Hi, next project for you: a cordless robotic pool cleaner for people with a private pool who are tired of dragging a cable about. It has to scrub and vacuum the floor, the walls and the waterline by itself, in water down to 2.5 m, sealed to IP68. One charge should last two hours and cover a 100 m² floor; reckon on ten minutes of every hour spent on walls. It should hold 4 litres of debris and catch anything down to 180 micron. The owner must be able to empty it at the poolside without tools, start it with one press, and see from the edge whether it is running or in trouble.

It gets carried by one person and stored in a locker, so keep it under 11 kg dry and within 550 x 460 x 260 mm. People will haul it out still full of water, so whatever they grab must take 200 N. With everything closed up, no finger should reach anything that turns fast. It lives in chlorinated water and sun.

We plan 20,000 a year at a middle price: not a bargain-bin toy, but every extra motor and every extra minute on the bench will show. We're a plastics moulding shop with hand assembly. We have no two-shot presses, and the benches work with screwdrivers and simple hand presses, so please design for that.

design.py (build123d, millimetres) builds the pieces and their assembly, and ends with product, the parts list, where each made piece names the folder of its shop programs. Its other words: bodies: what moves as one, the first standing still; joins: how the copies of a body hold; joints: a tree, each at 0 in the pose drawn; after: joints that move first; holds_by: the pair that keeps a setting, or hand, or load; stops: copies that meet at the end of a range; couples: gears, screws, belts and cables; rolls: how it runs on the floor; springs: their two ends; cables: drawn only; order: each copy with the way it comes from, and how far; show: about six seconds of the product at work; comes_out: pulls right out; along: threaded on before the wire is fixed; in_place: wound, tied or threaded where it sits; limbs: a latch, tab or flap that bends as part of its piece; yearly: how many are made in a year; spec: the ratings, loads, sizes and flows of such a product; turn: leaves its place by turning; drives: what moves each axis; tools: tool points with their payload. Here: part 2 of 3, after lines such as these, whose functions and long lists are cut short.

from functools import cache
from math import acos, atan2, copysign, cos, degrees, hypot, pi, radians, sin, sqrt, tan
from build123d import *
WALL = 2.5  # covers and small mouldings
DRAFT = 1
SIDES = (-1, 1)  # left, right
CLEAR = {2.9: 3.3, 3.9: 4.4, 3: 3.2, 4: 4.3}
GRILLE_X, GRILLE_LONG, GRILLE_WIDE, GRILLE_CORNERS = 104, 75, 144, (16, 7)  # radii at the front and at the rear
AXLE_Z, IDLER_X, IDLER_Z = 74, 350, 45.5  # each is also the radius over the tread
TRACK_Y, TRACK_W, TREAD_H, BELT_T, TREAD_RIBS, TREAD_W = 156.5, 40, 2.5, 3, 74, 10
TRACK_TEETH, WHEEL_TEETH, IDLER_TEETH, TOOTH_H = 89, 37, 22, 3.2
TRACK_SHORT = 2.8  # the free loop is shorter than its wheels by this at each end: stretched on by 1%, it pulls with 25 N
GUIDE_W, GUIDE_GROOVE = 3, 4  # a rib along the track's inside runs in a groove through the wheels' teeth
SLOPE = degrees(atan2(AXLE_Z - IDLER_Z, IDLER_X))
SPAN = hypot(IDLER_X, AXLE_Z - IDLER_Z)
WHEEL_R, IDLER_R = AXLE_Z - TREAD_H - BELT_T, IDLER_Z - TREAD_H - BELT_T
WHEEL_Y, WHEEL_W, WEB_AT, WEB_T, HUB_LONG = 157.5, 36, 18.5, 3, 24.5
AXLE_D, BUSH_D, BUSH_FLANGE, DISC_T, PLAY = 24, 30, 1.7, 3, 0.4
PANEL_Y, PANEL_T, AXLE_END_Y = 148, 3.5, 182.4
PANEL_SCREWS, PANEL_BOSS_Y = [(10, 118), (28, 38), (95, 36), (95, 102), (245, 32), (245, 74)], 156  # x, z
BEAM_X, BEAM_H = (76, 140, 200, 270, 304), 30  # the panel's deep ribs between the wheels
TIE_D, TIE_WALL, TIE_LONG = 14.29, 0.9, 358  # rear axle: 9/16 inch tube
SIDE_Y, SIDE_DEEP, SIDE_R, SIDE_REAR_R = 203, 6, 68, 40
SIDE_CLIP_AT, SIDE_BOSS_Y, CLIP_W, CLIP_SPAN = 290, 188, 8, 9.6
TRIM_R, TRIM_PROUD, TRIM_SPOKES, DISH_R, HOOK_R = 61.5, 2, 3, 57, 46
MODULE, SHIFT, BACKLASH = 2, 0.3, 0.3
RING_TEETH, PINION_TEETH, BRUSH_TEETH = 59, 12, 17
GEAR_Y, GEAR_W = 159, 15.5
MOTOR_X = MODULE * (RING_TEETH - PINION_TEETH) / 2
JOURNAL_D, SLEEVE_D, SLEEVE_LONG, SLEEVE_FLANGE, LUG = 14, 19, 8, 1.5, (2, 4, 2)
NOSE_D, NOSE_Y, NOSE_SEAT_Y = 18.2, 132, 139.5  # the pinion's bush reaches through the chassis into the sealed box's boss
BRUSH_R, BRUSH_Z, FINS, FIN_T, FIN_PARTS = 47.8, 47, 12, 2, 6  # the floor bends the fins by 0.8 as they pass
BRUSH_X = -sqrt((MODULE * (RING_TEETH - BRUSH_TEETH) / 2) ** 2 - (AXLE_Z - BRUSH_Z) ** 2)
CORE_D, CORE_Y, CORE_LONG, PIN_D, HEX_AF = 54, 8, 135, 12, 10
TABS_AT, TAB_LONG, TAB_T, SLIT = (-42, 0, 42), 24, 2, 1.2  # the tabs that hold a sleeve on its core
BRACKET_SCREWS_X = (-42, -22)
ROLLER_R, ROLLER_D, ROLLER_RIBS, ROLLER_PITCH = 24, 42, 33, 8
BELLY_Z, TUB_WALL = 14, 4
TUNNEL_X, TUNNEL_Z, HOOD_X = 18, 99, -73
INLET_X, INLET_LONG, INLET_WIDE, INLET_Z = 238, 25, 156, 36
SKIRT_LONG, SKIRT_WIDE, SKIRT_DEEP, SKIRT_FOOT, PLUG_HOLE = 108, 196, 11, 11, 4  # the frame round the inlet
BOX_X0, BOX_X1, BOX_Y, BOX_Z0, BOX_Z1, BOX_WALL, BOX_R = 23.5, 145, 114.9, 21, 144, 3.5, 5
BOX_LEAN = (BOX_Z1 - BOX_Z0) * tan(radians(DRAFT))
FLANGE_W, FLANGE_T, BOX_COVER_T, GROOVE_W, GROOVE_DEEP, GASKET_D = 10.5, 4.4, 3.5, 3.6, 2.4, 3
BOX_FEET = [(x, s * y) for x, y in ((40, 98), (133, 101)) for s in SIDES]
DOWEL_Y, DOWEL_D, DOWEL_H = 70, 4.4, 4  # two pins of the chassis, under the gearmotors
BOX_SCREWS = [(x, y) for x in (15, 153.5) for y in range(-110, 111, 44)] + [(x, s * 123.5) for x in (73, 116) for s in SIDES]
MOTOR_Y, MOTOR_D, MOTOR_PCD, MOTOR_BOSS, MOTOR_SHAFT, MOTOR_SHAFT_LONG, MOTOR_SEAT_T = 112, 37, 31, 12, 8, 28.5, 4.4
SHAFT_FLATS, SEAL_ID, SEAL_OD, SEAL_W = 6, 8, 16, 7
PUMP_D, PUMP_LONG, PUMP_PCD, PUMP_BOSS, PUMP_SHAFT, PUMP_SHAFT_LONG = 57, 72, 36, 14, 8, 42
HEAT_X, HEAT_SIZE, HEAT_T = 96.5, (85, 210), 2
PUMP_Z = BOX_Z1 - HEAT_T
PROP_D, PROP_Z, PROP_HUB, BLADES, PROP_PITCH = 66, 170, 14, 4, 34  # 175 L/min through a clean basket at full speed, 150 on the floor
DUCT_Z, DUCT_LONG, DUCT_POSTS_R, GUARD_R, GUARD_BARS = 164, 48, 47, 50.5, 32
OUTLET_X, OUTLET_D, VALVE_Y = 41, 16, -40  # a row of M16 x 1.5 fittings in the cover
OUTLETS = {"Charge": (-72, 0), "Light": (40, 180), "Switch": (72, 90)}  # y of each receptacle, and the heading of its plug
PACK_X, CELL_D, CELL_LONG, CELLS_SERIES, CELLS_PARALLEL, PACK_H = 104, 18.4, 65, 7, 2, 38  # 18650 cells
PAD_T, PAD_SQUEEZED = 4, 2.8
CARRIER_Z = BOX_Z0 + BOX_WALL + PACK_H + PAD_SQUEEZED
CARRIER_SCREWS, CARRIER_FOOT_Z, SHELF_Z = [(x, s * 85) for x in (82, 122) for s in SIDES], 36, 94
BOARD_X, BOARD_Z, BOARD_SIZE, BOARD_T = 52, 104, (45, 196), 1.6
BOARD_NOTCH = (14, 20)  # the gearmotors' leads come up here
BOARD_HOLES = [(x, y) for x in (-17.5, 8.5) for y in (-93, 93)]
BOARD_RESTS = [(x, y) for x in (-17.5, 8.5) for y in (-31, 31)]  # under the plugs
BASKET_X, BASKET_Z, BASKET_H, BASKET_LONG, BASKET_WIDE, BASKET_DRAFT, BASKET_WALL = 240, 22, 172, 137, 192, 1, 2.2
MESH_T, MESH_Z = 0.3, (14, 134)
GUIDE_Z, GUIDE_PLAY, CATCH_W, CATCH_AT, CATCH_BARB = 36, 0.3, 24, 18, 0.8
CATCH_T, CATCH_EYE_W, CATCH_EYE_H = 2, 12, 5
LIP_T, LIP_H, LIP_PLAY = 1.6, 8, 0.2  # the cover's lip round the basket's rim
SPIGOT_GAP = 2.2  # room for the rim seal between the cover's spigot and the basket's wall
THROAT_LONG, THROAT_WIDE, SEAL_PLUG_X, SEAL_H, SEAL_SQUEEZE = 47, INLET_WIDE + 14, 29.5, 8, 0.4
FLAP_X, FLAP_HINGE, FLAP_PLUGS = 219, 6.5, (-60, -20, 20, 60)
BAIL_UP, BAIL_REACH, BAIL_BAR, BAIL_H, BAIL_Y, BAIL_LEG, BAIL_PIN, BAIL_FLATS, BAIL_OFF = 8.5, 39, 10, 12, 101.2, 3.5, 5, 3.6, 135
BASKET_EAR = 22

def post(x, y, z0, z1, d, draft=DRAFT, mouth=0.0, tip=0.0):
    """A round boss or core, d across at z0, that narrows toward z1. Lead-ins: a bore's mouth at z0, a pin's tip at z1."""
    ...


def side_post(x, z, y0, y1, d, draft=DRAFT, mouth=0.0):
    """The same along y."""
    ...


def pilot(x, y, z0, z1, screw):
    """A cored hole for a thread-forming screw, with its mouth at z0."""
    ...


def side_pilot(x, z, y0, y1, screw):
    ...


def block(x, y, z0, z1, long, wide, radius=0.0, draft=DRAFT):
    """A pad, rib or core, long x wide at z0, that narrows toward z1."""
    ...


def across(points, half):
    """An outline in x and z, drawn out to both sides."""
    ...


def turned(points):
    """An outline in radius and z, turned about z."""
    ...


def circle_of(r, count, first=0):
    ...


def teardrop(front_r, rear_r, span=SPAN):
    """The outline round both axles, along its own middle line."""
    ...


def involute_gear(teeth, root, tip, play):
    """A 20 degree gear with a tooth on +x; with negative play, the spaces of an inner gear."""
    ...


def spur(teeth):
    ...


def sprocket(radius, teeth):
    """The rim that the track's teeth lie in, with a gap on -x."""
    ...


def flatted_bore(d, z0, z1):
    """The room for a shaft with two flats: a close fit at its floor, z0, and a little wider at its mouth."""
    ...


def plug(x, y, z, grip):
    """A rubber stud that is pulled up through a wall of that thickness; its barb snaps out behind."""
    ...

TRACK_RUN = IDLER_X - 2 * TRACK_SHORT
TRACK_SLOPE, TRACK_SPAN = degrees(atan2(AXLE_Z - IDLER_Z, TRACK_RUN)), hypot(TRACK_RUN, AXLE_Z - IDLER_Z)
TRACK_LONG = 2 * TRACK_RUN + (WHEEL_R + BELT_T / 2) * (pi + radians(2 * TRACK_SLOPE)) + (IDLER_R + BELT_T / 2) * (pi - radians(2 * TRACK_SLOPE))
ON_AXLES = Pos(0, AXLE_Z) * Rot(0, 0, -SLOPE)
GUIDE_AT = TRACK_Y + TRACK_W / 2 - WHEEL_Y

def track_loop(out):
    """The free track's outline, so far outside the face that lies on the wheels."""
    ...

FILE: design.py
def track_point(s):
    """The place and the outward normal, s along the belt's middle line from the nose, by way of the floor."""
    front, rear, wrap = WHEEL_R + BELT_T / 2, IDLER_R + BELT_T / 2, radians(2 * TRACK_SLOPE)
    nose, tail = (TRACK_SHORT, AXLE_Z), (IDLER_X - TRACK_SHORT, IDLER_Z)
    runs = [front * pi / 2, TRACK_RUN, rear * (pi - wrap), TRACK_RUN]
    if s < runs[0]:
        centre, r, a, on = nose, front, pi + s / front, 0
    elif s < sum(runs[:2]):
        centre, r, a, on = nose, front, 1.5 * pi, s - runs[0]
    elif s < sum(runs[:3]):
        centre, r, a, on = tail, rear, 1.5 * pi + (s - sum(runs[:2])) / rear, 0
    elif s < sum(runs):
        centre, r, a, on = tail, rear, pi / 2 - wrap, s - sum(runs[:3])
    else:
        centre, r, a, on = nose, front, pi / 2 - wrap + (s - sum(runs)) / front, 0
    return Vector(centre[0] + r * cos(a) - on * sin(a), centre[1] + r * sin(a) + on * cos(a)), Vector(cos(a), sin(a))


def track_lug(s, root, tip, root_w, tip_w):
    at, out = track_point(s)
    along = Vector(-out.Y, out.X)
    corners = [at + out * h + along * w / 2 for h, w in ((0, -root_w), (root, -root_w), (tip, -tip_w), (tip, tip_w), (root, root_w), (0, root_w))]
    return Face(Wire.make_polygon(corners if tip > 0 else corners[::-1]))


@cache
def make_track():
    """Polyurethane of 85 Shore A. It is drawn free, as it is moulded."""
    half = BELT_T / 2
    with BuildPart() as track:
        with BuildSketch():
            add(track_loop(BELT_T))
            add(track_loop(0), mode=Mode.SUBTRACT)
            add([track_lug(TRACK_LONG * (k + 0.5) / TREAD_RIBS, half - 0.5, half + TREAD_H + 0.5, TREAD_W + 1.4, TREAD_W - 1) for k in range(TREAD_RIBS)])
            add(track_loop(BELT_T + TREAD_H), mode=Mode.INTERSECT)
            add([track_lug(TRACK_LONG * k / TRACK_TEETH, 0.5 - half, -half - TOOTH_H, 7.2, 4.8) for k in range(TRACK_TEETH)])
        extrude(amount=TRACK_W)
        with BuildSketch(Plane.XY.offset(TRACK_W / 2)):
            add(track_loop(half))
            add(track_loop(0.2 - TOOTH_H), mode=Mode.SUBTRACT)
        extrude(amount=GUIDE_W / 2, both=True)
    return track.part


def wheel_blank(radius, teeth, bore):
    """Toothed rim with its guide groove, web and hub, which drive wheel and idler share.."""
    with BuildPart() as wheel:
        with BuildSketch(Plane.XY.offset(GUIDE_AT)) as rim:
            add(sprocket(radius, teeth))
        extrude(rim.sketch, amount=WHEEL_W - GUIDE_AT, taper=0.5)
        extrude(rim.sketch, amount=-GUIDE_AT, taper=0.5)
        groove = GUIDE_AT - GUIDE_GROOVE / 2, GUIDE_AT + GUIDE_GROOVE / 2
        add(post(0, 0, *groove, 2 * radius + 2, 0), mode=Mode.SUBTRACT)
        add(post(0, 0, *groove, 2 * (radius - TOOTH_H - 0.3), 0))
        add(post(0, 0, WEB_AT + WEB_T, WHEEL_W, 2 * bore, -DRAFT) - post(0, 0, WEB_AT, HUB_LONG, BUSH_D + 6), mode=Mode.SUBTRACT)
        add(post(0, 0, 0, WHEEL_W, BUSH_D + PLAY, 0.5, mouth=0.6), mode=Mode.SUBTRACT)
    return wheel.part


def hub_outside():
    return post(0, 0, WEB_AT, 0, BUSH_D + 6.2)


RING_ROOT = MODULE * (RING_TEETH / 2 + 1.2 + SHIFT)


@cache
def make_drive_wheel():
    pitch = MODULE * RING_TEETH / 2
    with BuildPart() as room:
        with BuildSketch():
            add(involute_gear(RING_TEETH, pitch - MODULE * (0.8 - SHIFT), RING_ROOT, -BACKLASH))
        extrude(amount=WEB_AT, taper=0.5)
        add(hub_outside(), mode=Mode.SUBTRACT)
    with BuildPart() as wheel:
        add(wheel_blank(WHEEL_R, WHEEL_TEETH, RING_ROOT))
        add(room.part, mode=Mode.SUBTRACT)
        # four ribbed spokes
        with BuildSketch(Plane.XY.offset(WEB_AT)) as windows:
            Circle(pitch - 5)
            Circle(27, mode=Mode.SUBTRACT)
            Rectangle(2 * pitch, 28, mode=Mode.SUBTRACT)
            Rectangle(28, 2 * pitch, mode=Mode.SUBTRACT)
            fillet(windows.vertices(), 4)
        extrude(amount=WEB_T, mode=Mode.SUBTRACT)
        add([Rot(0, 0, a) * block(39, y, WEB_AT + WEB_T, WEB_AT + WEB_T + 2.5, 46, 1.6, draft=3) for a in range(0, 360, 90) for y in (-8, 0, 8)])
    return wheel.part


@cache
def make_idler():
    bore = IDLER_R - TOOTH_H - 3.2
    with BuildPart() as idler:
        add(wheel_blank(IDLER_R, IDLER_TEETH, bore))
        add(post(0, 0, WEB_AT, 0, 2 * bore, -DRAFT) - hub_outside(), mode=Mode.SUBTRACT)
        add([post(x, y, WEB_AT, WEB_AT + WEB_T, 9, 0) for x, y in circle_of(26, 6)], mode=Mode.SUBTRACT)
    return idler.part


def make_wheel_bush():
    """z = 0 is the face that the wheel runs against."""
    with BuildPart() as bush:
        add(post(0, 0, 0, HUB_LONG + PLAY, BUSH_D, 0.5, tip=0.6))
        add(post(0, 0, -BUSH_FLANGE, 0, BUSH_D + 8, 0))
        add([block(s * 17, 0, -BUSH_FLANGE, -BUSH_FLANGE - 2.5, 2.6, 5, draft=3) for s in SIDES])
        add(post(0, 0, -BUSH_FLANGE, HUB_LONG + PLAY, AXLE_D + 0.2, 0.5, mouth=0.6), mode=Mode.SUBTRACT)
    return bush.part


DISC_PEG = 6.6


def make_wheel_disc():
    with BuildPart() as disc:
        with BuildSketch():
            Circle(BUSH_D / 2 + 6)
            Circle(CLEAR[3.9] / 2, mode=Mode.SUBTRACT)
        extrude(amount=DISC_T)
        add([post(s * DISC_PEG, 0, 0, -2.8, 3, 3) for s in SIDES])
    return disc.part


BUSH_SEATS = [(MOTOR_X, AXLE_Z), (BRUSH_X, BRUSH_Z)]


def bush_lugs(x=0, y=0, grow=0.0):
    """Two lugs beside a journal bush's flange, or their notches."""
    out, wide, high = LUG
    return [block(x, y + s * SLEEVE_D / 2, 0, high + grow, wide + 2 * grow, 2 * (out + grow), draft=3) for s in SIDES]


@cache
def left_panel():
    """x and y are the robot's x and z, z = 0 is the face toward the chassis.."""
    rim, axles = TRACK_Y - PANEL_Y - 0.5, [(0, AXLE_Z), (IDLER_X, IDLER_Z)]
    shoulder, end = WHEEL_Y - BUSH_FLANGE - PANEL_Y, AXLE_END_Y - PANEL_Y
    cup, deep_cup = PANEL_BOSS_Y - PANEL_Y, SIDE_BOSS_Y - PANEL_Y
    with BuildPart() as panel:
        with BuildSketch():
            add(ON_AXLES * teardrop(WHEEL_R - 1.5, IDLER_R - 1.5))
        extrude(amount=rim, taper=DRAFT)
        with BuildSketch(Plane.XY.offset(PANEL_T)):
            add(ON_AXLES * teardrop(WHEEL_R - 4.2, IDLER_R - 4.2))
        extrude(amount=rim - PANEL_T, taper=-DRAFT, mode=Mode.SUBTRACT)
        # ribs: low under the wheels, a deep ladder between them
        add([ON_AXLES * block(SPAN / 2, y, PANEL_T, rim - 0.5, SPAN - 32, 2.2) for y in (-9, 9)])
        add([ON_AXLES * block(x, 0, PANEL_T, rim - 0.5, 2.2, 2 * (WHEEL_R - 3 - x * sin(radians(SLOPE)))) for x in BEAM_X])
        add([ON_AXLES * block((BEAM_X[0] + BEAM_X[-1]) / 2, y, PANEL_T, BEAM_H, BEAM_X[-1] - BEAM_X[0], 2.4, draft=0.5) for y in (-9, 9)])
        add([ON_AXLES * block(x, 0, PANEL_T, BEAM_H, 2.4, 2 * (WHEEL_R - 12 - x * sin(radians(SLOPE))), draft=0.5) for x in BEAM_X])
        for x, y in PANEL_SCREWS[:2]:  # the front stub is braced to its two screws
            add(Pos(0, AXLE_Z) * Rot(0, 0, degrees(atan2(y - AXLE_Z, x))) * block(30, 0, PANEL_T, rim - 0.5, 28, 2.6))
        # stub axles with their keyed shoulders; cups for the screws and the side cover's clip; seats of the bushes
        for x, y in axles:
            add(post(x, y, PANEL_T, shoulder, BUSH_D + 6.4))
            add([post(x, y, PANEL_T, rim, BUSH_D + 1.8, -DRAFT), *[block(x + s * 17, y, shoulder - 3, rim, 5, 5.2, draft=-3) for s in SIDES]], mode=Mode.SUBTRACT)
            add(post(x, y, shoulder, end, AXLE_D, 0.5, tip=0.6) + post(x, y, shoulder, PANEL_T, AXLE_D, -0.5))
        add([post(x, y, PANEL_T, cup + PANEL_T, 14.6) for x, y in PANEL_SCREWS])
        add(ON_AXLES * post(SIDE_CLIP_AT, 0, PANEL_T, deep_cup, 21))
        add([post(x, y, PANEL_T, SLEEVE_LONG, SLEEVE_D + 5.4) for x, y in BUSH_SEATS])
        holes = [post(x, y, 0, cup, 9.4) for x, y in PANEL_SCREWS] + [post(x, y, cup, cup + PANEL_T, CLEAR[3.9], 0) for x, y in PANEL_SCREWS]
        holes += [ON_AXLES * post(SIDE_CLIP_AT, 0, 0, deep_cup - PANEL_T, 15.8), ON_AXLES * block(SIDE_CLIP_AT, 0, deep_cup - PANEL_T, deep_cup, CLIP_W + 0.8, CLIP_SPAN + 0.2, draft=0)]
        holes += [post(x, y, 0, SLEEVE_LONG, SLEEVE_D, 0.5, mouth=0.4) for x, y in BUSH_SEATS]
        holes += [notch for x, y in BUSH_SEATS for notch in bush_lugs(x, y, 0.1)]
        # in the rear stub, six ribs hold the rear axle's end without play
        grip = [Pos(*axles[1]) * Rot(0, 0, a) * block(SLEEVE_D / 2, 0, 0, end, 6, 2, draft=-0.5) - post(*axles[1], 0, end, TIE_D + 0.02, 0, mouth=0.8) for a in range(30, 360, 60)]
        for (x, y), ribs in zip(axles, ([], grip)):
            holes += [post(x, y, 0, end - WALL, SLEEVE_D, 0.5, mouth=0.4) - [post(x, y, end - 13, end, 7.6, -0.5), *ribs], pilot(x, y, end, end - 14, 3.9)]
            holes += [post(x + s * DISC_PEG, y, end - WALL, end, 3.2, 0) for s in SIDES]
        add(holes, mode=Mode.SUBTRACT)
    return panel.part


def make_left_panel():
    with BuildPart() as panel:
        add(left_panel())
    return panel.part


def make_right_panel():
    with BuildPart() as panel:
        add(left_panel())
        mirror(about=Plane.XZ, mode=Mode.REPLACE)
    return panel.part


DISH_Z = AXLE_END_Y + DISC_T - SIDE_Y  # underside of the dish under the hub trim
HOOKS, HOOK_W, HOOK_T, HOOK_BARB, HOOK_RAMP = 4, 10, 1.6, 0.6, 0.4
CLIP_CATCH = SIDE_BOSS_Y - SIDE_Y - PANEL_T - 0.05


def hook(face, root, catch, wide, toe):
    """A leg that hangs from z = root, with its barb toward +x under z = catch.
    A toe has a square ledge and must be slid clear; any other has a steep ramp that lets go to a firm pull."""
    tip = face + 0.1 + HOOK_BARB
    return across([(face - HOOK_T - 0.3, root), (face, root), (face, catch), (tip, catch - (0 if toe else HOOK_RAMP)), (tip, catch - 0.9), (face - 0.4, catch - 2.7), (face - HOOK_T, catch - 2.7)], wide / 2)


@cache
def make_side_cover():
    """x runs from axle to axle and z = 0 is the outer face; it fits either side."""
    boss = SIDE_BOSS_Y - SIDE_Y
    with BuildPart() as room:
        with BuildSketch(Plane.XY.offset(-SIDE_DEEP)):
            add(teardrop(SIDE_R - WALL, SIDE_REAR_R - WALL))
        extrude(amount=SIDE_DEEP - WALL, taper=2)
        fillet(room.edges().group_by(Axis.Z)[-1], 1.5)
    with BuildPart() as cover:
        with BuildSketch(Plane.XY.offset(-SIDE_DEEP)):
            add(teardrop(SIDE_R, SIDE_REAR_R))
        extrude(amount=SIDE_DEEP, taper=2)
        fillet(cover.edges().group_by(Axis.Z)[-1], 4)
        add(room.part, mode=Mode.SUBTRACT)
        # dish under the hub trim, ribs, and the rear clip with its two stops
        add(post(0, 0, -1, DISH_Z, 2 * (DISH_R + WALL), 3))
        add([block(170, y, -1, -WALL - 3, 180, 1.4) for y in (-22, 22)] + [block(x, 0, -1, -WALL - 3, 1.4, 76) for x in (110, 170, 230)])
        add([Pos(SIDE_CLIP_AT, 0) * Rot(0, 0, 90 * s) * hook(CLIP_SPAN / 2, -1, CLIP_CATCH, CLIP_W, toe=s > 0) for s in SIDES])
        add([block(SIDE_CLIP_AT, s * (CLIP_SPAN / 2 - 0.3), -SIDE_DEEP, -1, CLIP_W + 1, 2.2, draft=-DRAFT) for s in SIDES])  # roots of the clip's legs
        add([block(SIDE_CLIP_AT + s * 7.5, 0, boss, -1, 1.2, 8, draft=-0.5) for s in SIDES])
        add([post(0, 0, 0, DISH_Z + WALL, 2 * DISH_R, 3), post(0, 0, DISH_Z, DISH_Z + WALL, CLEAR[3.9], 0)], mode=Mode.SUBTRACT)
        add([Rot(0, 0, 360 * k / HOOKS) * block(HOOK_R - 1.4, 0, DISH_Z, DISH_Z + WALL, 3, HOOK_W + 0.8, draft=0) for k in range(HOOKS)], mode=Mode.SUBTRACT)
    return cover.part


TRIM_FLOOR = -3.5


@cache
def make_hub_trim():
    """A dished cap with a raised rim and three spokes that run out toward the middle; z = 0 lies on the side cover."""
    with BuildPart() as trim:
        with BuildSketch(Plane.XZ):
            with BuildLine():
                Polyline((4, -2.5), (0, -2.5), (0, -0.5), (4, -0.5))
                RadiusArc((4, -0.5), (TRIM_R - 9, TRIM_FLOOR), 460)
                Polyline((TRIM_R - 9, TRIM_FLOOR), (TRIM_R - 4.5, TRIM_PROUD), (TRIM_R - 1.2, TRIM_PROUD), (TRIM_R, 0.8), (TRIM_R, 0), (DISH_R - 0.2, 0), (DISH_R - 0.3, -1.5), (TRIM_R - 8, TRIM_FLOOR - 1.7), (HOOK_R - 3, TRIM_FLOOR - 1.7))
                RadiusArc((HOOK_R - 3, TRIM_FLOOR - 1.7), (4, -2.5), -480)
            make_face()
        revolve(axis=Axis.Z)
        rows = [(16, 2.2, 1.2, -1.6, -1), (32, 4.4, 1.6, -2.6, 0.2), (TRIM_R - 8.5, 4.2, 1.5, -4.2, 1.4), (TRIM_R - 4, 2.4, 1.4, 0.6, TRIM_PROUD - 0.3)]  # radius, half widths at foot and crest, z of both
        spoke = Solid.make_loft([Wire.make_polygon([(r, -foot, low), (r, foot, low), (r, crest, high), (r, -crest, high)]) for r, foot, crest, low, high in rows], ruled=True)
        add([Rot(0, 0, 180 + 360 * k / TRIM_SPOKES) * spoke for k in range(TRIM_SPOKES)])
        add([Rot(0, 0, 360 * k / HOOKS) * hook(HOOK_R, TRIM_FLOOR - 0.5, DISH_Z - 0.05, HOOK_W, toe=k == 0) for k in range(HOOKS)])
    return trim.part


PINION_Y = MOTOR_Y + MOTOR_SEAT_T + 2 * SEAL_W + 1
SHAFT_END = MOTOR_Y + MOTOR_SHAFT_LONG - PINION_Y


def make_pinion():
    """Its long hub takes the two flats of the motor's shaft and runs in the panel's bush."""
    gear = GEAR_Y - PINION_Y
    with BuildPart() as pinion:
        with BuildSketch(Plane.XY.offset(gear)):
            add(spur(PINION_TEETH))
        extrude(amount=GEAR_W, taper=0.5)
        add(post(0, 0, gear, 0, JOURNAL_D + 0.1, 0.5, tip=0.6))
        add([flatted_bore(MOTOR_SHAFT, SHAFT_END, 0), post(0, 0, SHAFT_END, SHAFT_END + 3, CLEAR[4], 0), post(0, 0, SHAFT_END + 3, gear + 3, 8.8, -0.5),
             post(0, 0, gear + 3, gear + GEAR_W, 14.6, -DRAFT)], mode=Mode.SUBTRACT)
    return pinion.part


HEX_LONG = 10


def hexagon(af, z0, z1, draft=0.5):
    with BuildPart() as part:
        with BuildSketch(Plane.XY.offset(z0)):
            RegularPolygon(af / 2, 6, major_radius=False)
        extrude(amount=z1 - z0, taper=draft)
    return part.part


def make_brush_gear():
    """The hexagon takes the torque."""
    with BuildPart() as gear:
        with BuildSketch():
            add(spur(BRUSH_TEETH))
        extrude(amount=GEAR_W, taper=0.5)
        add(post(0, 0, 0, HEX_LONG, 24.6) - post(0, 0, HEX_LONG, 0, 16.4), mode=Mode.SUBTRACT)
        add([hexagon(HEX_AF + 0.1, 0, HEX_LONG), post(0, 0, HEX_LONG, HEX_LONG + WALL, CLEAR[3.9], 0), post(0, 0, HEX_LONG + WALL, GEAR_W, 24.4, -DRAFT)], mode=Mode.SUBTRACT)
    return gear.part


def panel_bush(play, long, nose=0.0):
    """Pressed into the panel from its inner face, z = 0."""
    r, bore, back, lean = SLEEVE_D / 2 + 0.04, (JOURNAL_D + play) / 2, -SLEEVE_FLANGE - nose, tan(radians(0.5))
    mouth, tip = bore + (long - back) * lean, NOSE_D / 2 - nose * lean
    spigot = [(tip - 0.5, back), (tip, back + 0.8), (NOSE_D / 2, -SLEEVE_FLANGE)] if nose else []
    with BuildPart() as bush:
        add(turned([(mouth + 0.35, back), *spigot, (r + 2.5, -SLEEVE_FLANGE), (r + 2.5, 0), (r, 0), (r - long * lean, long - 0.6), (r - 0.5, long), (bore + 0.3, long), (bore, long - 0.3), (mouth, back + 0.4)]))
        add([lug - post(0, 0, 0, SLEEVE_LONG, SLEEVE_D - 2, 0) for lug in bush_lugs()])
    return bush.part


def make_journal_bush():
    return panel_bush(0.4, SLEEVE_LONG)


def make_pinion_bush():
    """It bears the pinion just behind its teeth. Its nose sits in the sealed box's boss, and so lines the panel up with the motor before the panel's screws go in."""
    return panel_bush(0.3, GEAR_Y - PLAY - PANEL_Y, PANEL_Y - SLEEVE_FLANGE - NOSE_Y)


# ---------------------------------------------------------------- brush and rear roller
CORE_BORE, KEY_W, KEY_DEEP, SPIGOT = CORE_D - 5.4, 8, 6, 8
BARB, BARB_W, BARB_AT = 0.8, 8, 5  # two on each plug of brush and roller


def tube_room(bore, half):
    """A bore that narrows toward its middle."""
    return turned([(0, -half), (bore / 2, -half), (bore / 2 - half * tan(radians(0.55)), 0), (bore / 2, half), (0, half)])


def barb_windows(half):
    """Through a tube's wall on +x and -x, near both ends."""
    return [block(0, 0, s * (half - BARB_AT + 0.3), s * (half - SPIGOT - 0.5), 2 * CORE_D, BARB_W + 1, draft=0) for s in SIDES]


def over_barbs(bore, inside, z0, z1):
    """The two places over the barbs, from so far inside the bore to 3 outside it."""
    return (post(0, 0, z0, z1, bore + 6, 0) - post(0, 0, z0, z1, bore - 2 * inside, 0)) & block(0, 0, z0, z1, 2 * bore, BARB_W + 0.6, draft=0)


def tube_plug(bore, flange):
    """A flange on the tube's end, z = 0, and a spigot whose barbs click into the tube's windows.."""
    r = bore / 2 - 0.1
    barbs = turned([(r - 1, -BARB_AT), (bore / 2 + BARB, -BARB_AT), (bore / 2 + BARB, -BARB_AT - 0.6), (r - 0.4, -SPIGOT), (r - 1, -SPIGOT)])
    with BuildPart() as cap:
        add(post(0, 0, 0, WALL, flange, 0))
        add(over_barbs(bore, 0.1, 0, WALL), mode=Mode.SUBTRACT)  # the mould reaches the barbs through these
        add(post(0, 0, 0, -SPIGOT, 2 * r, 0.6, tip=0.4) - post(0, 0, -SPIGOT, 0, bore - 4.4))
        add(barbs & block(0, 0, 0, -SPIGOT, 2 * bore, BARB_W, draft=0))
    return cap.part


def tab_slots():
    return [block(CORE_D / 2, 0, z - TAB_LONG / 2 - 0.5, z + TAB_LONG / 2 + 0.5, 12, SLIT + 2 * TAB_T + 0.2, draft=0) for z in TABS_AT]


def make_brush_core():
    """A tube that is thickest in the middle, z = 0, with keyways and windows for its plugs and slots for the sleeve's tabs.."""
    half, r = CORE_LONG / 2, CORE_D / 2
    lean = half * tan(radians(0.6))
    with BuildPart() as core:
        add(turned([(0, -half), (r - lean, -half), (r, 0), (r - lean, half), (0, half)]))
        add([tube_room(CORE_BORE, half), *barb_windows(half), *tab_slots()], mode=Mode.SUBTRACT)
        add([block(0, 0, s * half, s * (half - KEY_DEEP), KEY_W, CORE_D + 4, draft=2) for s in SIDES], mode=Mode.SUBTRACT)
    return core.part


def core_plug():
    with BuildPart() as cap:
        add(tube_plug(CORE_BORE, CORE_D + 6))
        add([block(0, s * (CORE_BORE / 2 + 0.2), 0, 0.4 - KEY_DEEP, KEY_W - 0.2, 3, draft=2) for s in SIDES])
        add([post(x, y, 0, WALL, 6, 0) for x, y in circle_of(16, 4, 45)], mode=Mode.SUBTRACT)  # the core floods and drains
    return cap.part


def make_drive_plug():
    shoulder = GEAR_Y - CORE_Y - CORE_LONG
    with BuildPart() as cap:
        add(core_plug())
        add([post(0, 0, WALL, shoulder, JOURNAL_D, 0.5, tip=0.5), hexagon(HEX_AF, shoulder, shoulder + HEX_LONG)])
        add([post(0, 0, 0, shoulder - 2.5, 8), pilot(0, 0, shoulder + HEX_LONG, shoulder - 3, 3.9)], mode=Mode.SUBTRACT)
    return cap.part


def make_idle_plug():
    with BuildPart() as cap:
        add(core_plug())
        add(post(0, 0, 0, -SPIGOT, PIN_D + 5.6))
        add(post(0, 0, WALL, -SPIGOT, PIN_D + PLAY, 0.5, mouth=0.5), mode=Mode.SUBTRACT)
    return cap.part


@cache
def make_brush_sleeve():
    """Fins along the roller, slit like brickwork. It opens along +x, wraps round the core and hooks into it, so it is changed without tools."""
    inner, outer, part, first = CORE_D / 2 - 0.5, CORE_D / 2 + 2, CORE_LONG / FIN_PARTS, 180 / FINS
    edge, back, catch = SLIT / 2, SLIT / 2 + TAB_T, CORE_BORE / 2 - 1
    with BuildPart() as sleeve:
        with BuildSketch(Plane.XY.offset(-CORE_LONG / 2)):
            Circle(outer)
            with PolarLocations(0, FINS, first):
                Polygon((inner, -FIN_T / 2 - 0.3), (BRUSH_R, -FIN_T / 2 + 0.3), (BRUSH_R, FIN_T / 2 - 0.3), (inner, FIN_T / 2 + 0.3), align=None)
            Circle(inner, mode=Mode.SUBTRACT)
            Rectangle(CORE_D, SLIT, align=(Align.MIN, Align.CENTER), mode=Mode.SUBTRACT)
        extrude(amount=CORE_LONG)
        with BuildSketch(*[Plane.XY.offset(z) for z in TABS_AT]):
            Polygon((inner + 1, edge), (inner + 1, back), (catch, back), (catch, back + 1.2), (catch - 0.6, back + 1.2), (catch - 3, edge + 0.8), (catch - 3, edge), align=None)
            mirror(about=Plane.XZ)
        extrude(amount=TAB_LONG / 2, both=True)
        slits = [(k, -CORE_LONG / 2 + part * (i + 1 - k % 2 / 2)) for k in range(FINS) for i in range(FIN_PARTS - 1 + k % 2)]
        add([Rot(0, 0, first + 360 * k / FINS) * block(BRUSH_R - 4, 0, z - 1, z + 1, 12, 4, draft=0) for k, z in slits], mode=Mode.SUBTRACT)
    return sleeve.part


def make_brush_bracket():
    """Carries the inner ends of both brush halves."""
    top, (x0, x1), half = TUNNEL_Z - BRUSH_Z, [x - BRUSH_X for x in BRACKET_SCREWS_X], CORE_Y - WALL - PLAY
    with BuildPart() as bracket:
        with BuildSketch():
            Circle(10)
            Polygon((-10, 0), (10, 0), (x1 + 7, top), (x0 - 7, top), align=None)
        extrude(amount=1.5, both=True)
        add([side_post(x, 0, top, top - 13, 8, 0) for x in (x0, x1)])
        for s in SIDES:
            add([post(0, 0, 0, s * half, 14.6), post(0, 0, s * half, s * (CORE_Y + SPIGOT), PIN_D, 0.5, tip=0.5)])
            add(post(0, 0, s * 1.5, s * (CORE_Y + SPIGOT), 7, -0.5), mode=Mode.SUBTRACT)
        add([side_pilot(x, 0, top, top - 11, 3.9) for x in (x0, x1)], mode=Mode.SUBTRACT)
    return bracket.part


ROLLER_HALF, ROLLER_BORE = CORE_Y + CORE_LONG, ROLLER_D - 4.6


@cache
def make_rear_roller():
    """A free ribbed fender on the rear axle, for drain covers and corners of steps that pass between the tracks; its bore narrows toward the middle, z = 0."""
    r = ROLLER_D / 2
    ribs = [(r + up, (k - ROLLER_RIBS // 2) * ROLLER_PITCH + w) for k in range(ROLLER_RIBS) for up, w in ((0, -1), (ROLLER_R - r, -0.7), (ROLLER_R - r, 0.7), (0, 1))]
    with BuildPart() as roller:
        add(turned([(0, -ROLLER_HALF), (r, -ROLLER_HALF), *ribs, (r, ROLLER_HALF), (0, ROLLER_HALF)]))
        add([tube_room(ROLLER_BORE, ROLLER_HALF), *barb_windows(ROLLER_HALF)], mode=Mode.SUBTRACT)
    return roller.part


ROLLER_HUB = PANEL_Y - PLAY - ROLLER_HALF


def make_roller_plug():
    with BuildPart() as cap:
        add([tube_plug(ROLLER_BORE, ROLLER_D), *[post(0, 0, WALL / 2, end, TIE_D + 5.4) for end in (ROLLER_HUB, -SPIGOT)]])
        add([post(0, 0, -SPIGOT, ROLLER_HUB, TIE_D + PLAY + 0.2, 0.5, mouth=0.5), *[post(x, y, 0, WALL, 3, 0) for x, y in circle_of(13, 4, 45)]], mode=Mode.SUBTRACT)
    return cap.part


def make_rear_axle():
    """It runs from one idler's stub into the other's and keeps the two in line against the tracks' pull."""
    with BuildPart() as tube:
        with BuildSketch():
            Circle(TIE_D / 2)
            Circle(TIE_D / 2 - TIE_WALL, mode=Mode.SUBTRACT)
        extrude(amount=TIE_LONG / 2, both=True)
    return tube.part


# ---------------------------------------------------------------- sealed unit
def box_body(depth=0.0, top=BOX_Z1):
    return block((BOX_X0 + BOX_X1) / 2, 0, BOX_Z0 + depth, top, BOX_X1 - BOX_X0 - 2 * depth, 2 * (BOX_Y - depth), BOX_R - depth, -DRAFT)


def box_rim(out, z0, z1, draft=0):
    """The outline of the box's top edge, moved out by so much."""
    grow = BOX_LEAN + out
    return block((BOX_X0 + BOX_X1) / 2, 0, z0, z1, BOX_X1 - BOX_X0 + 2 * grow, 2 * (BOX_Y + grow), BOX_R + grow, draft)


def motor_screws():
    return [(MOTOR_X + x, AXLE_Z + z) for x, z in circle_of(MOTOR_PCD / 2, 6, 30)]


def box_rib(x, y, z, low, high):
    """A rib from z up into the flange, which stands out from x by low at its foot and by high at its head."""
    top = BOX_Z1 - 3
    rows = ((z, low, 0.5), (top, high, 0.5 + (top - z) * tan(radians(0.55))))
    return Solid.make_loft([Wire.make_polygon([(x, y - half, level), (x + out, y - half, level), (x + out, y + half, level), (x, y + half, level)]) for level, out, half in rows], ruled=True)


@cache
def make_motor_box():
    floor, seat = BOX_Z0 + BOX_WALL, MOTOR_Y + MOTOR_SEAT_T
    with BuildPart() as box:
        add([box_body(), box_rim(FLANGE_W, BOX_Z1, BOX_Z1 - FLANGE_T, DRAFT)])
        add([post(x, y, BOX_Z1 - 1, BOX_Z1 - 13, 6.6) for x, y in BOX_SCREWS])
        # ribs against the water's pressure
        for y in (-88, -44, 0, 44, 88):
            add([box_rib(BOX_X1 - 1, y, BOX_Z0 + 1, 5, 11), box_rib(BOX_X0 + 1, y, 70, -1.5, -11)])
        for s in SIDES:
            add([side_post(MOTOR_X, AXLE_Z, s * (seat - 2), s * seat, MOTOR_D + 1, 0), side_post(MOTOR_X, AXLE_Z, s * seat, s * NOSE_SEAT_Y, NOSE_D + 5.2)])
        # the inside: flat seats for the gearmotors, bosses, ribs round the battery
        stands = [side_post(MOTOR_X, AXLE_Z, s * MOTOR_Y, s * (MOTOR_Y + 2), MOTOR_D, 0) for s in SIDES]
        stands += [post(x, y, BOX_Z0 + 14, BOX_Z0, 8.4, -DRAFT) for x, y in BOX_FEET]
        stands += [block(MOTOR_X, s * DOWEL_Y, BOX_Z0 + DOWEL_H + 3.5, BOX_Z0, DOWEL_D + 5, DOWEL_D + 7, 4.5, -DRAFT) for s in SIDES]
        stands += [post(x, y, CARRIER_FOOT_Z, BOX_Z0, 7.6, -DRAFT) for x, y in CARRIER_SCREWS]
        stands += [block(PACK_X + k * 20, s * (PACK_WIDE / 2 + 1.4), floor + 8, BOX_Z0, 16, 1.6, draft=-DRAFT) for s in SIDES for k in SIDES]
        stands += [block(PACK_X - PACK_LONG / 2 - 1.2, s * 40, floor + 8, BOX_Z0, 1.6, 30, draft=-DRAFT) for s in SIDES]
        stands += [block(PACK_X + PACK_LONG / 2 + 2.9, s * 40, floor + 8, BOX_Z0, 5, 1.6, draft=-DRAFT) for s in SIDES]
        add(box_body(BOX_WALL, BOX_Z1 + 1) - stands, mode=Mode.SUBTRACT)
        holes = [box_rim(GROOVE_W / 2, BOX_Z1 - GROOVE_DEEP, BOX_Z1) - box_rim(-GROOVE_W / 2, BOX_Z1 - GROOVE_DEEP, BOX_Z1)]
        holes += [pilot(x, y, BOX_Z1, BOX_Z1 - 11, 2.9) for x, y in BOX_SCREWS]
        holes += [pilot(x, y, BOX_Z0, BOX_Z0 + 11.5, 3.9) for x, y in BOX_FEET]
        holes += [post(MOTOR_X, -DOWEL_Y, BOX_Z0, BOX_Z0 + DOWEL_H + 0.5, DOWEL_D + 0.2, 0.5, mouth=0.6),  # a blind hole and a blind slot for the chassis's pins
                  block(MOTOR_X, DOWEL_Y, BOX_Z0, BOX_Z0 + DOWEL_H + 0.5, DOWEL_D + 0.2, DOWEL_D + 2, 1.8, 0.5)]
        holes += [pilot(x, y, CARRIER_FOOT_Z, floor, 3.9) for x, y in CARRIER_SCREWS]
        for s in SIDES:
            holes += [side_post(MOTOR_X, AXLE_Z, s * MOTOR_Y, s * seat, MOTOR_BOSS + 0.1, 0, mouth=0.4), side_post(MOTOR_X, AXLE_Z, s * (seat + 2 * SEAL_W), s * seat, SEAL_OD, 0.5, mouth=0.6)]
            holes += [side_post(MOTOR_X, AXLE_Z, s * NOSE_SEAT_Y, s * (seat + 2 * SEAL_W), NOSE_D, 0.5, mouth=0.6)]  # seat of the pinion's bush, cored in one with the seals' bore
            holes += [side_post(x, z, s * (MOTOR_Y - 1), s * seat, CLEAR[3], 0) for x, z in motor_screws()]
        add(holes, mode=Mode.SUBTRACT)
    return box.part


def make_box_gasket():
    """A round silicone cord, drawn free: the cover squeezes it by a fifth."""
    path = box_rim(0, 0, 1).faces().sort_by(Axis.Z)[0].outer_wire()
    with BuildPart() as gasket:
        with BuildSketch(Plane(path @ 0, z_dir=path % 0)):
            Circle(GASKET_D / 2)
        sweep(path=path)
    return gasket.part


BOX_TOP = BOX_Z1 + BOX_COVER_T

OUTLETS_Y = [y for y, _ in OUTLETS.values()] + [VALVE_Y]


def duct_posts():
    return [(GRILLE_X + x, y) for x, y in circle_of(DUCT_POSTS_R, 4, 45)]


def pump_screws():
    return [(GRILLE_X + x, y) for x, y in circle_of(PUMP_PCD / 2, 4)]


@cache
def make_box_cover():
    with BuildPart() as cover:
        add(box_rim(FLANGE_W, BOX_Z1, BOX_TOP, DRAFT))
        add(box_rim(-BOX_WALL - 0.4, BOX_Z1, BOX_Z1 - 4, 2) - box_rim(-BOX_WALL - 2.4, BOX_Z1, BOX_Z1 - 4, -2))  # spigot
        add([block(84, s * y, BOX_TOP, BOX_TOP + 5, 126, 2) for s in SIDES for y in (55, 92)] + [block(28, 0, BOX_TOP, BOX_TOP + 5, 2, 220)])
        add([post(GRILLE_X, 0, BOX_TOP, BOX_TOP + 2 * SEAL_W, SEAL_OD + 6), *[post(x, y, DUCT_Z, BOX_Z1 + 1, 7.6, -DRAFT) for x, y in duct_posts()]])
        holes = [post(GRILLE_X, 0, BOX_Z1, BOX_TOP, PUMP_BOSS + 0.1, 0, mouth=0.4), post(GRILLE_X, 0, BOX_TOP + 2 * SEAL_W, BOX_TOP, SEAL_OD, 0.5, mouth=0.6)]
        holes += [post(x, y, BOX_Z1, BOX_TOP, CLEAR[2.9], 0) for x, y in BOX_SCREWS] + [post(x, y, BOX_Z1, BOX_TOP, CLEAR[4], 0) for x, y in pump_screws()]
        holes += [post(OUTLET_X, y, BOX_TOP, BOX_Z1, OUTLET_D + 0.2, 0, mouth=0.3) for y in OUTLETS_Y] + [pilot(x, y, DUCT_Z, BOX_TOP, 3.9) for x, y in duct_posts()]
        add(holes, mode=Mode.SUBTRACT)
    return cover.part


def heat_plate_holes():
    return [(GRILLE_X - HEAT_X, 0, PUMP_BOSS + 0.4), *[(x - HEAT_X, y, CLEAR[4]) for x, y in pump_screws()]]


def make_heat_plate():
    """Clamped between pump motor and cover, it spreads the motor's 17 W of loss over the wall that the pumped water cools."""
    with BuildPart() as plate:
        with BuildSketch():
            RectangleRounded(*HEAT_SIZE, 6)
            for x, y, d in heat_plate_holes():
                with Locations((x, y)):
                    Circle(d / 2, mode=Mode.SUBTRACT)
        extrude(amount=HEAT_T)
    return plate.part


def carrier_side(up, down):
    """The carrier's section: a plate over the battery, a riser, and a shelf over the gearmotors."""
    x, front, rear = MOTOR_X + MOTOR_D / 2 + 1.5, BOARD_X - BOARD_SIZE[0] / 2, PACK_X + 34
    line = [(rear, CARRIER_Z), (x + 1, CARRIER_Z), (x, SHELF_Z), (front, SHELF_Z)]
    return [(px + down * (0 < k < 3), z + down) for k, (px, z) in enumerate(line)] + [(px + up * (0 < k < 3), z + up) for k, (px, z) in enumerate(line)][::-1]


def make_carrier():
    """Clamps the battery and carries the main board."""
    with BuildPart() as carrier:
        add(across(carrier_side(WALL, 0), BOARD_SIZE[1] / 2))
        add([post(x, y, CARRIER_FOOT_Z, CARRIER_Z + 1, 13, -DRAFT) for x, y in CARRIER_SCREWS])
        add([post(BOARD_X + x, y, BOARD_Z, SHELF_Z + 1, 6, -DRAFT) for x, y in BOARD_HOLES] + [post(BOARD_X + x, y, BOARD_Z, SHELF_Z + 1, 2.6, -DRAFT) for x, y in BOARD_RESTS])
        holes = [post(x, y, CARRIER_FOOT_Z + WALL, CARRIER_Z + 4, 8.6, -DRAFT) for x, y in CARRIER_SCREWS] + [post(x, y, CARRIER_FOOT_Z, CARRIER_FOOT_Z + WALL, CLEAR[3.9], 0) for x, y in CARRIER_SCREWS]
        holes += [pilot(BOARD_X + x, y, BOARD_Z, SHELF_Z + 1, 2.9) for x, y in BOARD_HOLES]
        holes += [post(PACK_X, PACK_LEAD_Y, CARRIER_Z, CARRIER_Z + WALL, 14, 0)]  # the battery's lead
        holes += [block(BOARD_X - BOARD_SIZE[0] / 2, 0, SHELF_Z, SHELF_Z + WALL, 2 * BOARD_NOTCH[0] + 10, BOARD_NOTCH[1], 3, 0)]  # the gearmotors' leads
        add(holes, mode=Mode.SUBTRACT)
    return carrier.part


PAD_SIZE, PAD_Y = (56, 110), 8


def make_battery_pad():
    with BuildPart() as pad:
        with BuildSketch():
            RectangleRounded(*PAD_SIZE, 4)
        extrude(amount=PAD_T)
    return pad.part


PROP_LONG, BLADE_T, BLADE_EDGE = 17, 2.2, 1
PROP_SEAT = PUMP_Z + PUMP_SHAFT_LONG - PROP_Z


def blade_sections(under=False):
    """A blade on +x from root to tip, bevelled to both edges; or the room under its middle surface."""
    sections = []
    for r, half in ((5, 4), (20, 11), (PROP_D / 2 + 1, 16)):
        rise = min(PROP_PITCH / (2 * pi * r), 1.1)
        at = lambda y, up: (r, y, PROP_LONG / 2 - 1 - rise * y + up)
        if under:
            corners = [(r, -half - 0.4, -2), (r, half + 0.4, -2), at(half + 0.4, 0), at(-half - 0.4, 0)]
        else:
            chord = [(-half, BLADE_EDGE), (0, BLADE_T), (half / 2, BLADE_T), (half, BLADE_EDGE)]
            corners = [at(y, -t / 2) for y, t in chord] + [at(y, t / 2) for y, t in chord[::-1]]
        sections.append(Wire.make_polygon(corners))
    return Solid.make_loft(sections, ruled=True)


def make_propeller():
    """Seen from above it turns anticlockwise, so that drag tightens its screw; z = 0 is the hub's lower end."""
    blade = blade_sections() & post(0, 0, -5, 25, PROP_D, 0)
    with BuildPart() as propeller:
        add([post(0, 0, PROP_LONG / 2 - 1, end, PROP_HUB) for end in (0, PROP_LONG)])
        add([Rot(0, 0, 360 * k / BLADES) * blade for k in range(BLADES)])
        add([flatted_bore(PUMP_SHAFT, PROP_SEAT, 0), post(0, 0, PROP_SEAT, PROP_LONG, CLEAR[4], 0)], mode=Mode.SUBTRACT)
    return propeller.part


def make_duct():
    """z = 0 stands on the cover's posts; the top enters the shell's deck. A ring of bars between the posts keeps fingers out of its mouth."""
    r, lean = PROP_D / 2 + 1.3, DUCT_LONG * tan(radians(DRAFT))
    with BuildPart() as duct:
        add(turned([(r + 3.5, 0), (GUARD_R, 0), (GUARD_R, WALL), (r + 6, WALL), (r + 3.4, 4), (r + 2.4, 7), (r + 2.3 - lean, DUCT_LONG - 1), (r + 1.4 - lean, DUCT_LONG), (r - lean, DUCT_LONG), (r, 5), (r + 1, 2)]))
        add([Rot(0, 0, 45 + 360 * k / GUARD_BARS) * block(GUARD_R - 2.4, 0, 0, BOX_TOP + 1 - DUCT_Z, 4.4, 2.2, 0.9) for k in range(GUARD_BARS) if k % (GUARD_BARS // 4)])
        add([Rot(0, 0, 45 + 90 * k) * block(DUCT_POSTS_R - 1.5, 0, 0, WALL, 14, 11, 3, 0) for k in range(4)])
        add([post(x - GRILLE_X, y, 0, WALL, CLEAR[3.9], 0) for x, y in duct_posts()], mode=Mode.SUBTRACT)
    return duct.part


# ---------------------------------------------------------------- filter basket; z = 0 is its underside
BASKET_LEAN = tan(radians(BASKET_DRAFT))
THROAT_Z = INLET_Z - BASKET_Z
TOP_LONG, TOP_WIDE = BASKET_LONG + 2 * BASKET_H * BASKET_LEAN, BASKET_WIDE + 2 * BASKET_H * BASKET_LEAN
CATCH_FACE = TOP_LONG / 2 + LIP_PLAY + CATCH_AT * tan(radians(0.5))  # inside of the cover's arms, where they catch


def basket_body(depth=0.0, top=BASKET_H):
    return block(0, 0, depth, top, BASKET_LONG - 2 * depth, BASKET_WIDE - 2 * depth, 9 - depth, -BASKET_DRAFT)


def basket_throat(grow=0.0):
    return block(INLET_X - BASKET_X, 0, 0, THROAT_Z + grow, THROAT_LONG + 2 * grow, THROAT_WIDE + 2 * grow, 6 + grow, 2)


SEAL_PLUGS = [(s * SEAL_PLUG_X, y) for s in SIDES for y in FLAP_PLUGS]


def basket_walls():
    """For each wall: the plane of its inner face, with x along it, y up it and z into the basket, and its width."""
    walls = []
    for a, half, wide in ((0, BASKET_LONG / 2, BASKET_WIDE), (90, BASKET_WIDE / 2, BASKET_LONG), (180, BASKET_LONG / 2, BASKET_WIDE), (270, BASKET_WIDE / 2, BASKET_LONG)):
        face = Plane((half - BASKET_WALL, 0, BASKET_WALL), x_dir=(0, -1, 0), z_dir=(-1, 0, BASKET_LEAN))
        walls.append((Rot(0, 0, a) * face.location, wide))
    return walls


def mesh_size(wide):
    return wide - 20, MESH_Z[1] - MESH_Z[0] + 8


def mesh_panel(size):
    with BuildPart() as panel:
        with BuildSketch():
            RectangleRounded(*size, 3)
        extrude(amount=MESH_T)
    return panel.part


def mesh_places():
    return [(place * Pos(0, sum(MESH_Z) / 2), wide) for place, wide in basket_walls()]


def make_long_mesh():
    return mesh_panel(mesh_size(BASKET_WIDE))


def make_short_mesh():
    return mesh_panel(mesh_size(BASKET_LONG))


def lattice(wide, high, columns, rows, z0, z1, bar=4.5):
    w, h = (wide + bar) / columns, (high + bar) / rows
    return [block((i - (columns - 1) / 2) * w, (j - (rows - 1) / 2) * h, z0, z1, w - bar, h - bar, 3, -4) for i in range(columns) for j in range(rows)]


@cache
def make_basket():
    catch, tip = BASKET_H - CATCH_AT, CATCH_FACE + CATCH_BARB
    root = BASKET_LONG / 2 + catch * BASKET_LEAN - 0.5
    barb = [(root, catch), (CATCH_FACE, catch), (tip, catch + 0.6), (tip, catch + 1.2), (root, catch + 7)]
    with BuildPart() as basket:
        add(basket_body())
        add(block(0, 0, BASKET_H - 6, BASKET_H + BAIL_UP + 7, BASKET_EAR, 2 * BAIL_Y - 1, draft=DRAFT))  # ears for the bail
        add(basket_body(BASKET_WALL, BASKET_H + 20) - basket_throat(BASKET_WALL), mode=Mode.SUBTRACT)
        add([basket_throat(), block(INLET_X - BASKET_X, 0, THROAT_Z, THROAT_Z + 4, INLET_LONG - 2, INLET_WIDE - 4, 3, 0)], mode=Mode.SUBTRACT)
        add([post(FLAP_X - BASKET_X, y, THROAT_Z, THROAT_Z + 4, PLUG_HOLE, 0) for y in FLAP_PLUGS], mode=Mode.SUBTRACT)
        add([post(INLET_X - BASKET_X + x, y, 0, BASKET_WALL + 0.1, PLUG_HOLE, 0) for x, y in SEAL_PLUGS], mode=Mode.SUBTRACT)
        add([side_post(0, BASKET_H + BAIL_UP, -BASKET_WIDE, BASKET_WIDE, BAIL_PIN + 0.3, 0),  # keyholes, open toward the nose
             block(-BASKET_EAR / 2, 0, BASKET_H + BAIL_UP - BAIL_FLATS / 2 - 0.1, BASKET_H + BAIL_UP + BAIL_FLATS / 2 + 0.1, BASKET_EAR, 2 * BASKET_WIDE, draft=0)], mode=Mode.SUBTRACT)
        for place, wide in mesh_places():
            size = mesh_size(wide)
            add([place * window for window in lattice(size[0] - 8, size[1] - 8, 4 if wide == BASKET_WIDE else 3, 2, 1, -4)], mode=Mode.SUBTRACT)
        add([Rot(0, 0, turn) * across(barb, CATCH_EYE_W / 2 - 1) for turn in (0, 180)])  # barbs for the cover's arms
    return basket.part


def make_inlet_flap():
    """Lifts with the flow and drops shut behind it; thin at its hinge, thick over the slot. z = 0 lies on the throat."""
    tip = INLET_X + INLET_LONG / 2 + 3.5 - FLAP_X
    with BuildPart() as flap:
        add(block((tip - 4) / 2, 0, 0, 1.2, tip + 4, INLET_WIDE + 4, 3, 0))
        add(block((tip + FLAP_HINGE) / 2, 0, 1.2, 3, tip - FLAP_HINGE, INLET_WIDE + 4, 3, 20))
        add([Rot(180, 0, 0) * plug(0, y, 0, BASKET_WALL) for y in FLAP_PLUGS])
    return flap.part


def seal_funnel(z, foot, head):
    """From the throat's outline at z, grown by foot, up to the edge of the seal's lip, grown by head."""
    edge = WALL - (BASKET_Z + SEAL_H - BELLY_Z) * tan(radians(1.5)) - SEAL_SQUEEZE + head
    with BuildPart() as funnel:
        with BuildSketch(Plane.XY.offset(z)):
            RectangleRounded(THROAT_LONG + 2 * foot, THROAT_WIDE + 2 * foot, 8 + foot)
        with BuildSketch(Plane.XY.offset(SEAL_H)):
            RectangleRounded(INLET_LONG + 2 * edge, INLET_WIDE + 2 * edge, 4 + edge)
        loft(ruled=True)
    return funnel.part


def make_inlet_seal():
    """A cup seal in the throat's mouth: its collar lies in the throat, its lip on the chassis's inlet, and the suction spreads both. z = 0 lies under the basket."""
    with BuildPart() as seal:
        add(block(0, 0, 0, -2, 2 * SEAL_PLUG_X + 8, THROAT_WIDE + 8, 8, 0))
        add(block(0, 0, 0, 4, THROAT_LONG, THROAT_WIDE, 6, 2) - block(0, 0, 0, 4, THROAT_LONG - 3, THROAT_WIDE - 3, 4.5, -2))
        add(seal_funnel(0, -2.5, 1.2))
        add(seal_funnel(-2, -3, 0), mode=Mode.SUBTRACT)
        add([plug(x, y, 0, BASKET_WALL) for x, y in SEAL_PLUGS])
    return seal.part


TOP_MESH, TOP_MESH_X = (46, TOP_WIDE - 24), 37


def make_top_mesh():
    return mesh_panel(TOP_MESH)


def cover_spigot(grip=0.0):
    """The collar under the basket's cover, or the room for it in the rim seal, tighter by grip on each face."""
    long, wide = [size - 2 * (BASKET_WALL + SPIGOT_GAP + grip) for size in (TOP_LONG, TOP_WIDE)]
    return block(0, 0, 0, -8, long, wide, 7.6 - grip, BASKET_DRAFT) - block(0, 0, -8, 0, long - 4 + 4 * grip, wide - 4 + 4 * grip, 5.6 + grip)


def make_rim_seal():
    """A channel pushed onto the spigot's edge; its lip bends against the inside of the basket's wall. z = 0 lies under the cover."""
    outline = lambda out: (TOP_LONG - 2 * BASKET_WALL + 2 * out, TOP_WIDE - 2 * BASKET_WALL + 2 * out, 9.8 + out)
    with BuildPart() as seal:
        add(block(0, 0, -2, -9, *outline(1 - SPIGOT_GAP), 0))
        add(block(0, 0, -5.5, -6.3, *outline(SEAL_SQUEEZE - 0.1), 0))
        add(block(0, 0, -2, -9, *outline(-SPIGOT_GAP - 3), 0), mode=Mode.SUBTRACT)
        add(cover_spigot(0.1), mode=Mode.SUBTRACT)
    return seal.part


def make_basket_cover():
    """The basket's rim stands between its spigot and its lip, which holds the walls in against the pump's suction.
    Two sprung arms click over barbs outside the walls; the barbs' ramps let go when a thumb lifts the tab at the rear."""
    long, wide, catch = TOP_LONG - 2 * BASKET_WALL - 0.4, TOP_WIDE - 2 * BASKET_WALL - 0.4, -CATCH_AT - 0.1
    rim = lambda grow: (TOP_LONG + 2 * grow, TOP_WIDE + 2 * grow, 12 + grow)
    face, end = TOP_LONG / 2 + LIP_PLAY, catch - 5
    arm = [(face, 0), (CATCH_FACE, -CATCH_AT), (CATCH_FACE + 0.7, end), (face + CATCH_T - 0.25, end), (face + CATCH_T, 0), (face + CATCH_T, WALL), (face, WALL)]
    with BuildPart() as cover:
        add(block(0, 0, 0, -LIP_H, *rim(LIP_PLAY + LIP_T)) - block(0, 0, 0, -LIP_H, *rim(LIP_PLAY), -DRAFT))
        add([block(0, 0, 0, -LIP_H, 2 * long, CATCH_W + 3, draft=-DRAFT), block(0, 0, 0, -LIP_H, BASKET_EAR + 1, 2 * wide, draft=-DRAFT)], mode=Mode.SUBTRACT)
        add(cover_spigot())
        add([block(0, 0, 0, WALL, *rim(LIP_PLAY + LIP_T), 0), block(TOP_LONG / 2, 0, 0, WALL, 12, 28, 4, 0)])
        add([block(0, s * (wide / 2 + 3), 0, WALL, BASKET_EAR + 1, 6, draft=0) for s in SIDES], mode=Mode.SUBTRACT)
        add([Rot(0, 0, turn) * across(arm, CATCH_W / 2) & block(0, 0, WALL, end, 2 * long, CATCH_W, draft=0.5) for turn in (0, 180)])
        add([block(s * face, 0, catch, catch + CATCH_EYE_H, 3 * CATCH_T, CATCH_EYE_W, draft=0) for s in SIDES], mode=Mode.SUBTRACT)
        add([Pos(s * TOP_MESH_X, 0) * window for s in SIDES for window in lattice(TOP_MESH[0] - 8, TOP_MESH[1] - 8, 1, 4, 0, WALL)], mode=Mode.SUBTRACT)
    return cover.part


def make_bail():
    """The basket's handle, which folds onto the cover; the origin lies on its pins. Their flats pass the ears' keyholes only when it leans back by 45 degrees."""
    half, outer = BAIL_H / 2, BAIL_Y + BAIL_LEG
    with BuildPart() as bail:
        with BuildSketch() as plan:
            with Locations(((half - BAIL_REACH) / 2, 0)):
                Rectangle(BAIL_REACH + half, 2 * outer)
            fillet(plan.vertices().group_by(Axis.X)[0], 10)
            with Locations((BAIL_BAR, 0)):
                RectangleRounded(2 * BAIL_REACH, 2 * BAIL_Y, 2, mode=Mode.SUBTRACT)
        extrude(amount=half, both=True, taper=DRAFT)
        add(across([(0, -BAIL_H), (BAIL_H, -BAIL_H), (BAIL_H, BAIL_H), (0, BAIL_H)], 2 * outer) - side_post(0, 0, -2 * outer, 2 * outer, BAIL_H, 0), mode=Mode.SUBTRACT)  # round ends
        add([block(BAIL_BAR / 2 - BAIL_REACH, 0, s * half, s * WALL / 2, BAIL_BAR - 2 * WALL + 0.2, 2 * BAIL_Y - 2, 2.4) for s in SIDES], mode=Mode.SUBTRACT)
        flats = Rot(0, -BAIL_OFF, 0) * block(0, 0, -BAIL_FLATS / 2, BAIL_FLATS / 2, 2 * BAIL_PIN, 2 * outer, draft=0)
        add([side_post(0, 0, s * (BAIL_Y + 1), s * (BAIL_Y - 4.5), BAIL_PIN, 0) & flats for s in SIDES])
    return bail.part


# ---------------------------------------------------------------- bought parts
def pan_head(d, high, long, shank, tip):
    with BuildPart() as screw:
        add(turned([(0, -long), (tip[0] / 2, -long), (shank / 2, tip[1] - long), (shank / 2, 0), (d / 2, 0), (d / 2, 0.55 * high), (0.33 * d, high), (0, high)]))
        add([block(0, 0, 0.4 * high, high, a, b, draft=0) for a, b in ((0.55 * d, 0.12 * d), (0.12 * d, 0.55 * d))], mode=Mode.SUBTRACT)
    return screw.part


def make_tapping_screw(d, long):
    return pan_head(1.9 * d, 0.83 * d, long, d, (0.2 * d, 0.8 * d))


def make_machine_screw(d, long):
    """ISO 7045."""
    return pan_head({3: 5.6, 4: 8}[d], {3: 2.4, 4: 3.1}[d], long, d, (0.77 * d, 0.12 * d))


GEARBOX_LONG, CAN_LONG, ENCODER_LONG = 27, 52, 12


def make_gearmotor():
    """Gearbox with a central shaft, 555 can and Hall encoder; the mounting face is z = 0."""
    can, end = -GEARBOX_LONG - CAN_LONG, -GEARBOX_LONG - CAN_LONG - ENCODER_LONG
    with BuildPart() as motor:
        add(turned([(0, end), (15, end), (16, end + 1), (16, can), (17, can), (17.9, can + 1), (17.9, -GEARBOX_LONG), (MOTOR_D / 2, -GEARBOX_LONG), (MOTOR_D / 2, -0.5),
                    (MOTOR_D / 2 - 0.5, 0), (MOTOR_BOSS / 2, 0), (MOTOR_BOSS / 2, 3), (MOTOR_BOSS / 2 - 0.5, 3.5), (0, 3.5)]))
        add([post(0, 0, -8, 4, MOTOR_SHAFT + 0.1, 0), *[post(x, y, 0, -7, 3, 0) for x, y in circle_of(MOTOR_PCD / 2, 6, 30)]], mode=Mode.SUBTRACT)
        add(block(0, 0, end, end + 4, 13.5, 4.5, draft=0), mode=Mode.SUBTRACT)  # keyed six-way socket
    return motor.part


def flatted_shaft(d, inside, long, cut):
    with BuildPart() as shaft:
        add(turned([(0, -inside), (d / 2, -inside), (d / 2, long - 0.8), (d / 2 - 0.4, long), (0, long)]))
        add([*[block(s * (d + SHAFT_FLATS - 0.1) / 2, 0, long - cut, long, d, d, draft=0) for s in SIDES], post(0, 0, long, long - 9, 4, 0)], mode=Mode.SUBTRACT)
    return shaft.part


def make_gearmotor_shaft():
    return flatted_shaft(MOTOR_SHAFT, 8, MOTOR_SHAFT_LONG, SHAFT_END + 0.5)


def make_pump_motor():
    """Brushed, on two ball bearings; the mounting face is z = 0."""
    r = PUMP_D / 2
    with BuildPart() as motor:
        add(turned([(0, -PUMP_LONG), (r - 2, -PUMP_LONG), (r, 2 - PUMP_LONG), (r, 12 - PUMP_LONG), (r - 0.4, 12 - PUMP_LONG), (r - 0.4, -9), (r, -9), (r, -0.6), (r - 0.6, 0),
                    (PUMP_BOSS / 2, 0), (PUMP_BOSS / 2, 3.5), (PUMP_BOSS / 2 - 0.5, 4), (0, 4)]))
        add(block(0, -r - 2, 3 - PUMP_LONG, 11 - PUMP_LONG, 12, 8, 1, 0))  # two-way socket
        add([post(0, 0, -PUMP_LONG + 4, 4, PUMP_SHAFT + 0.1, 0), *[post(x, y, 0, -8, 4, 0) for x, y in circle_of(PUMP_PCD / 2, 4)]], mode=Mode.SUBTRACT)
    return motor.part


def make_pump_shaft():
    return flatted_shaft(PUMP_SHAFT, PUMP_LONG - 4, PUMP_SHAFT_LONG, PROP_SEAT + 0.5)


def make_shaft_seal():
    """Sizes of DIN 3760, in the short-lipped form for pressure; the sprung lip faces the water, at +z."""
    r, h, w = SEAL_ID / 2, (SEAL_OD - SEAL_ID) / 2, SEAL_W
    rim = [(0.93, 0), (1, 0.1), (1, 0.9), (0.93, 1), (0.76, 1), (0.72, 0.95), (0.72, 0.28)]
    lip = [(0.45, 0.28), (0.4, 0.45), (0.55, 0.6), (0.55, 0.8), (0.4, 0.95), (0.3, 0.95), (0, 0.72), (0.25, 0.28), (0.28, 0)]
    with BuildPart() as seal:
        add(turned([(r + a * h, b * w) for a, b in rim + lip]))
    return seal.part


PACK_LONG, PACK_WIDE, PACK_LEAD_Y = CELL_LONG + 4, CELLS_SERIES * (CELL_D + 0.6) + 8, -66
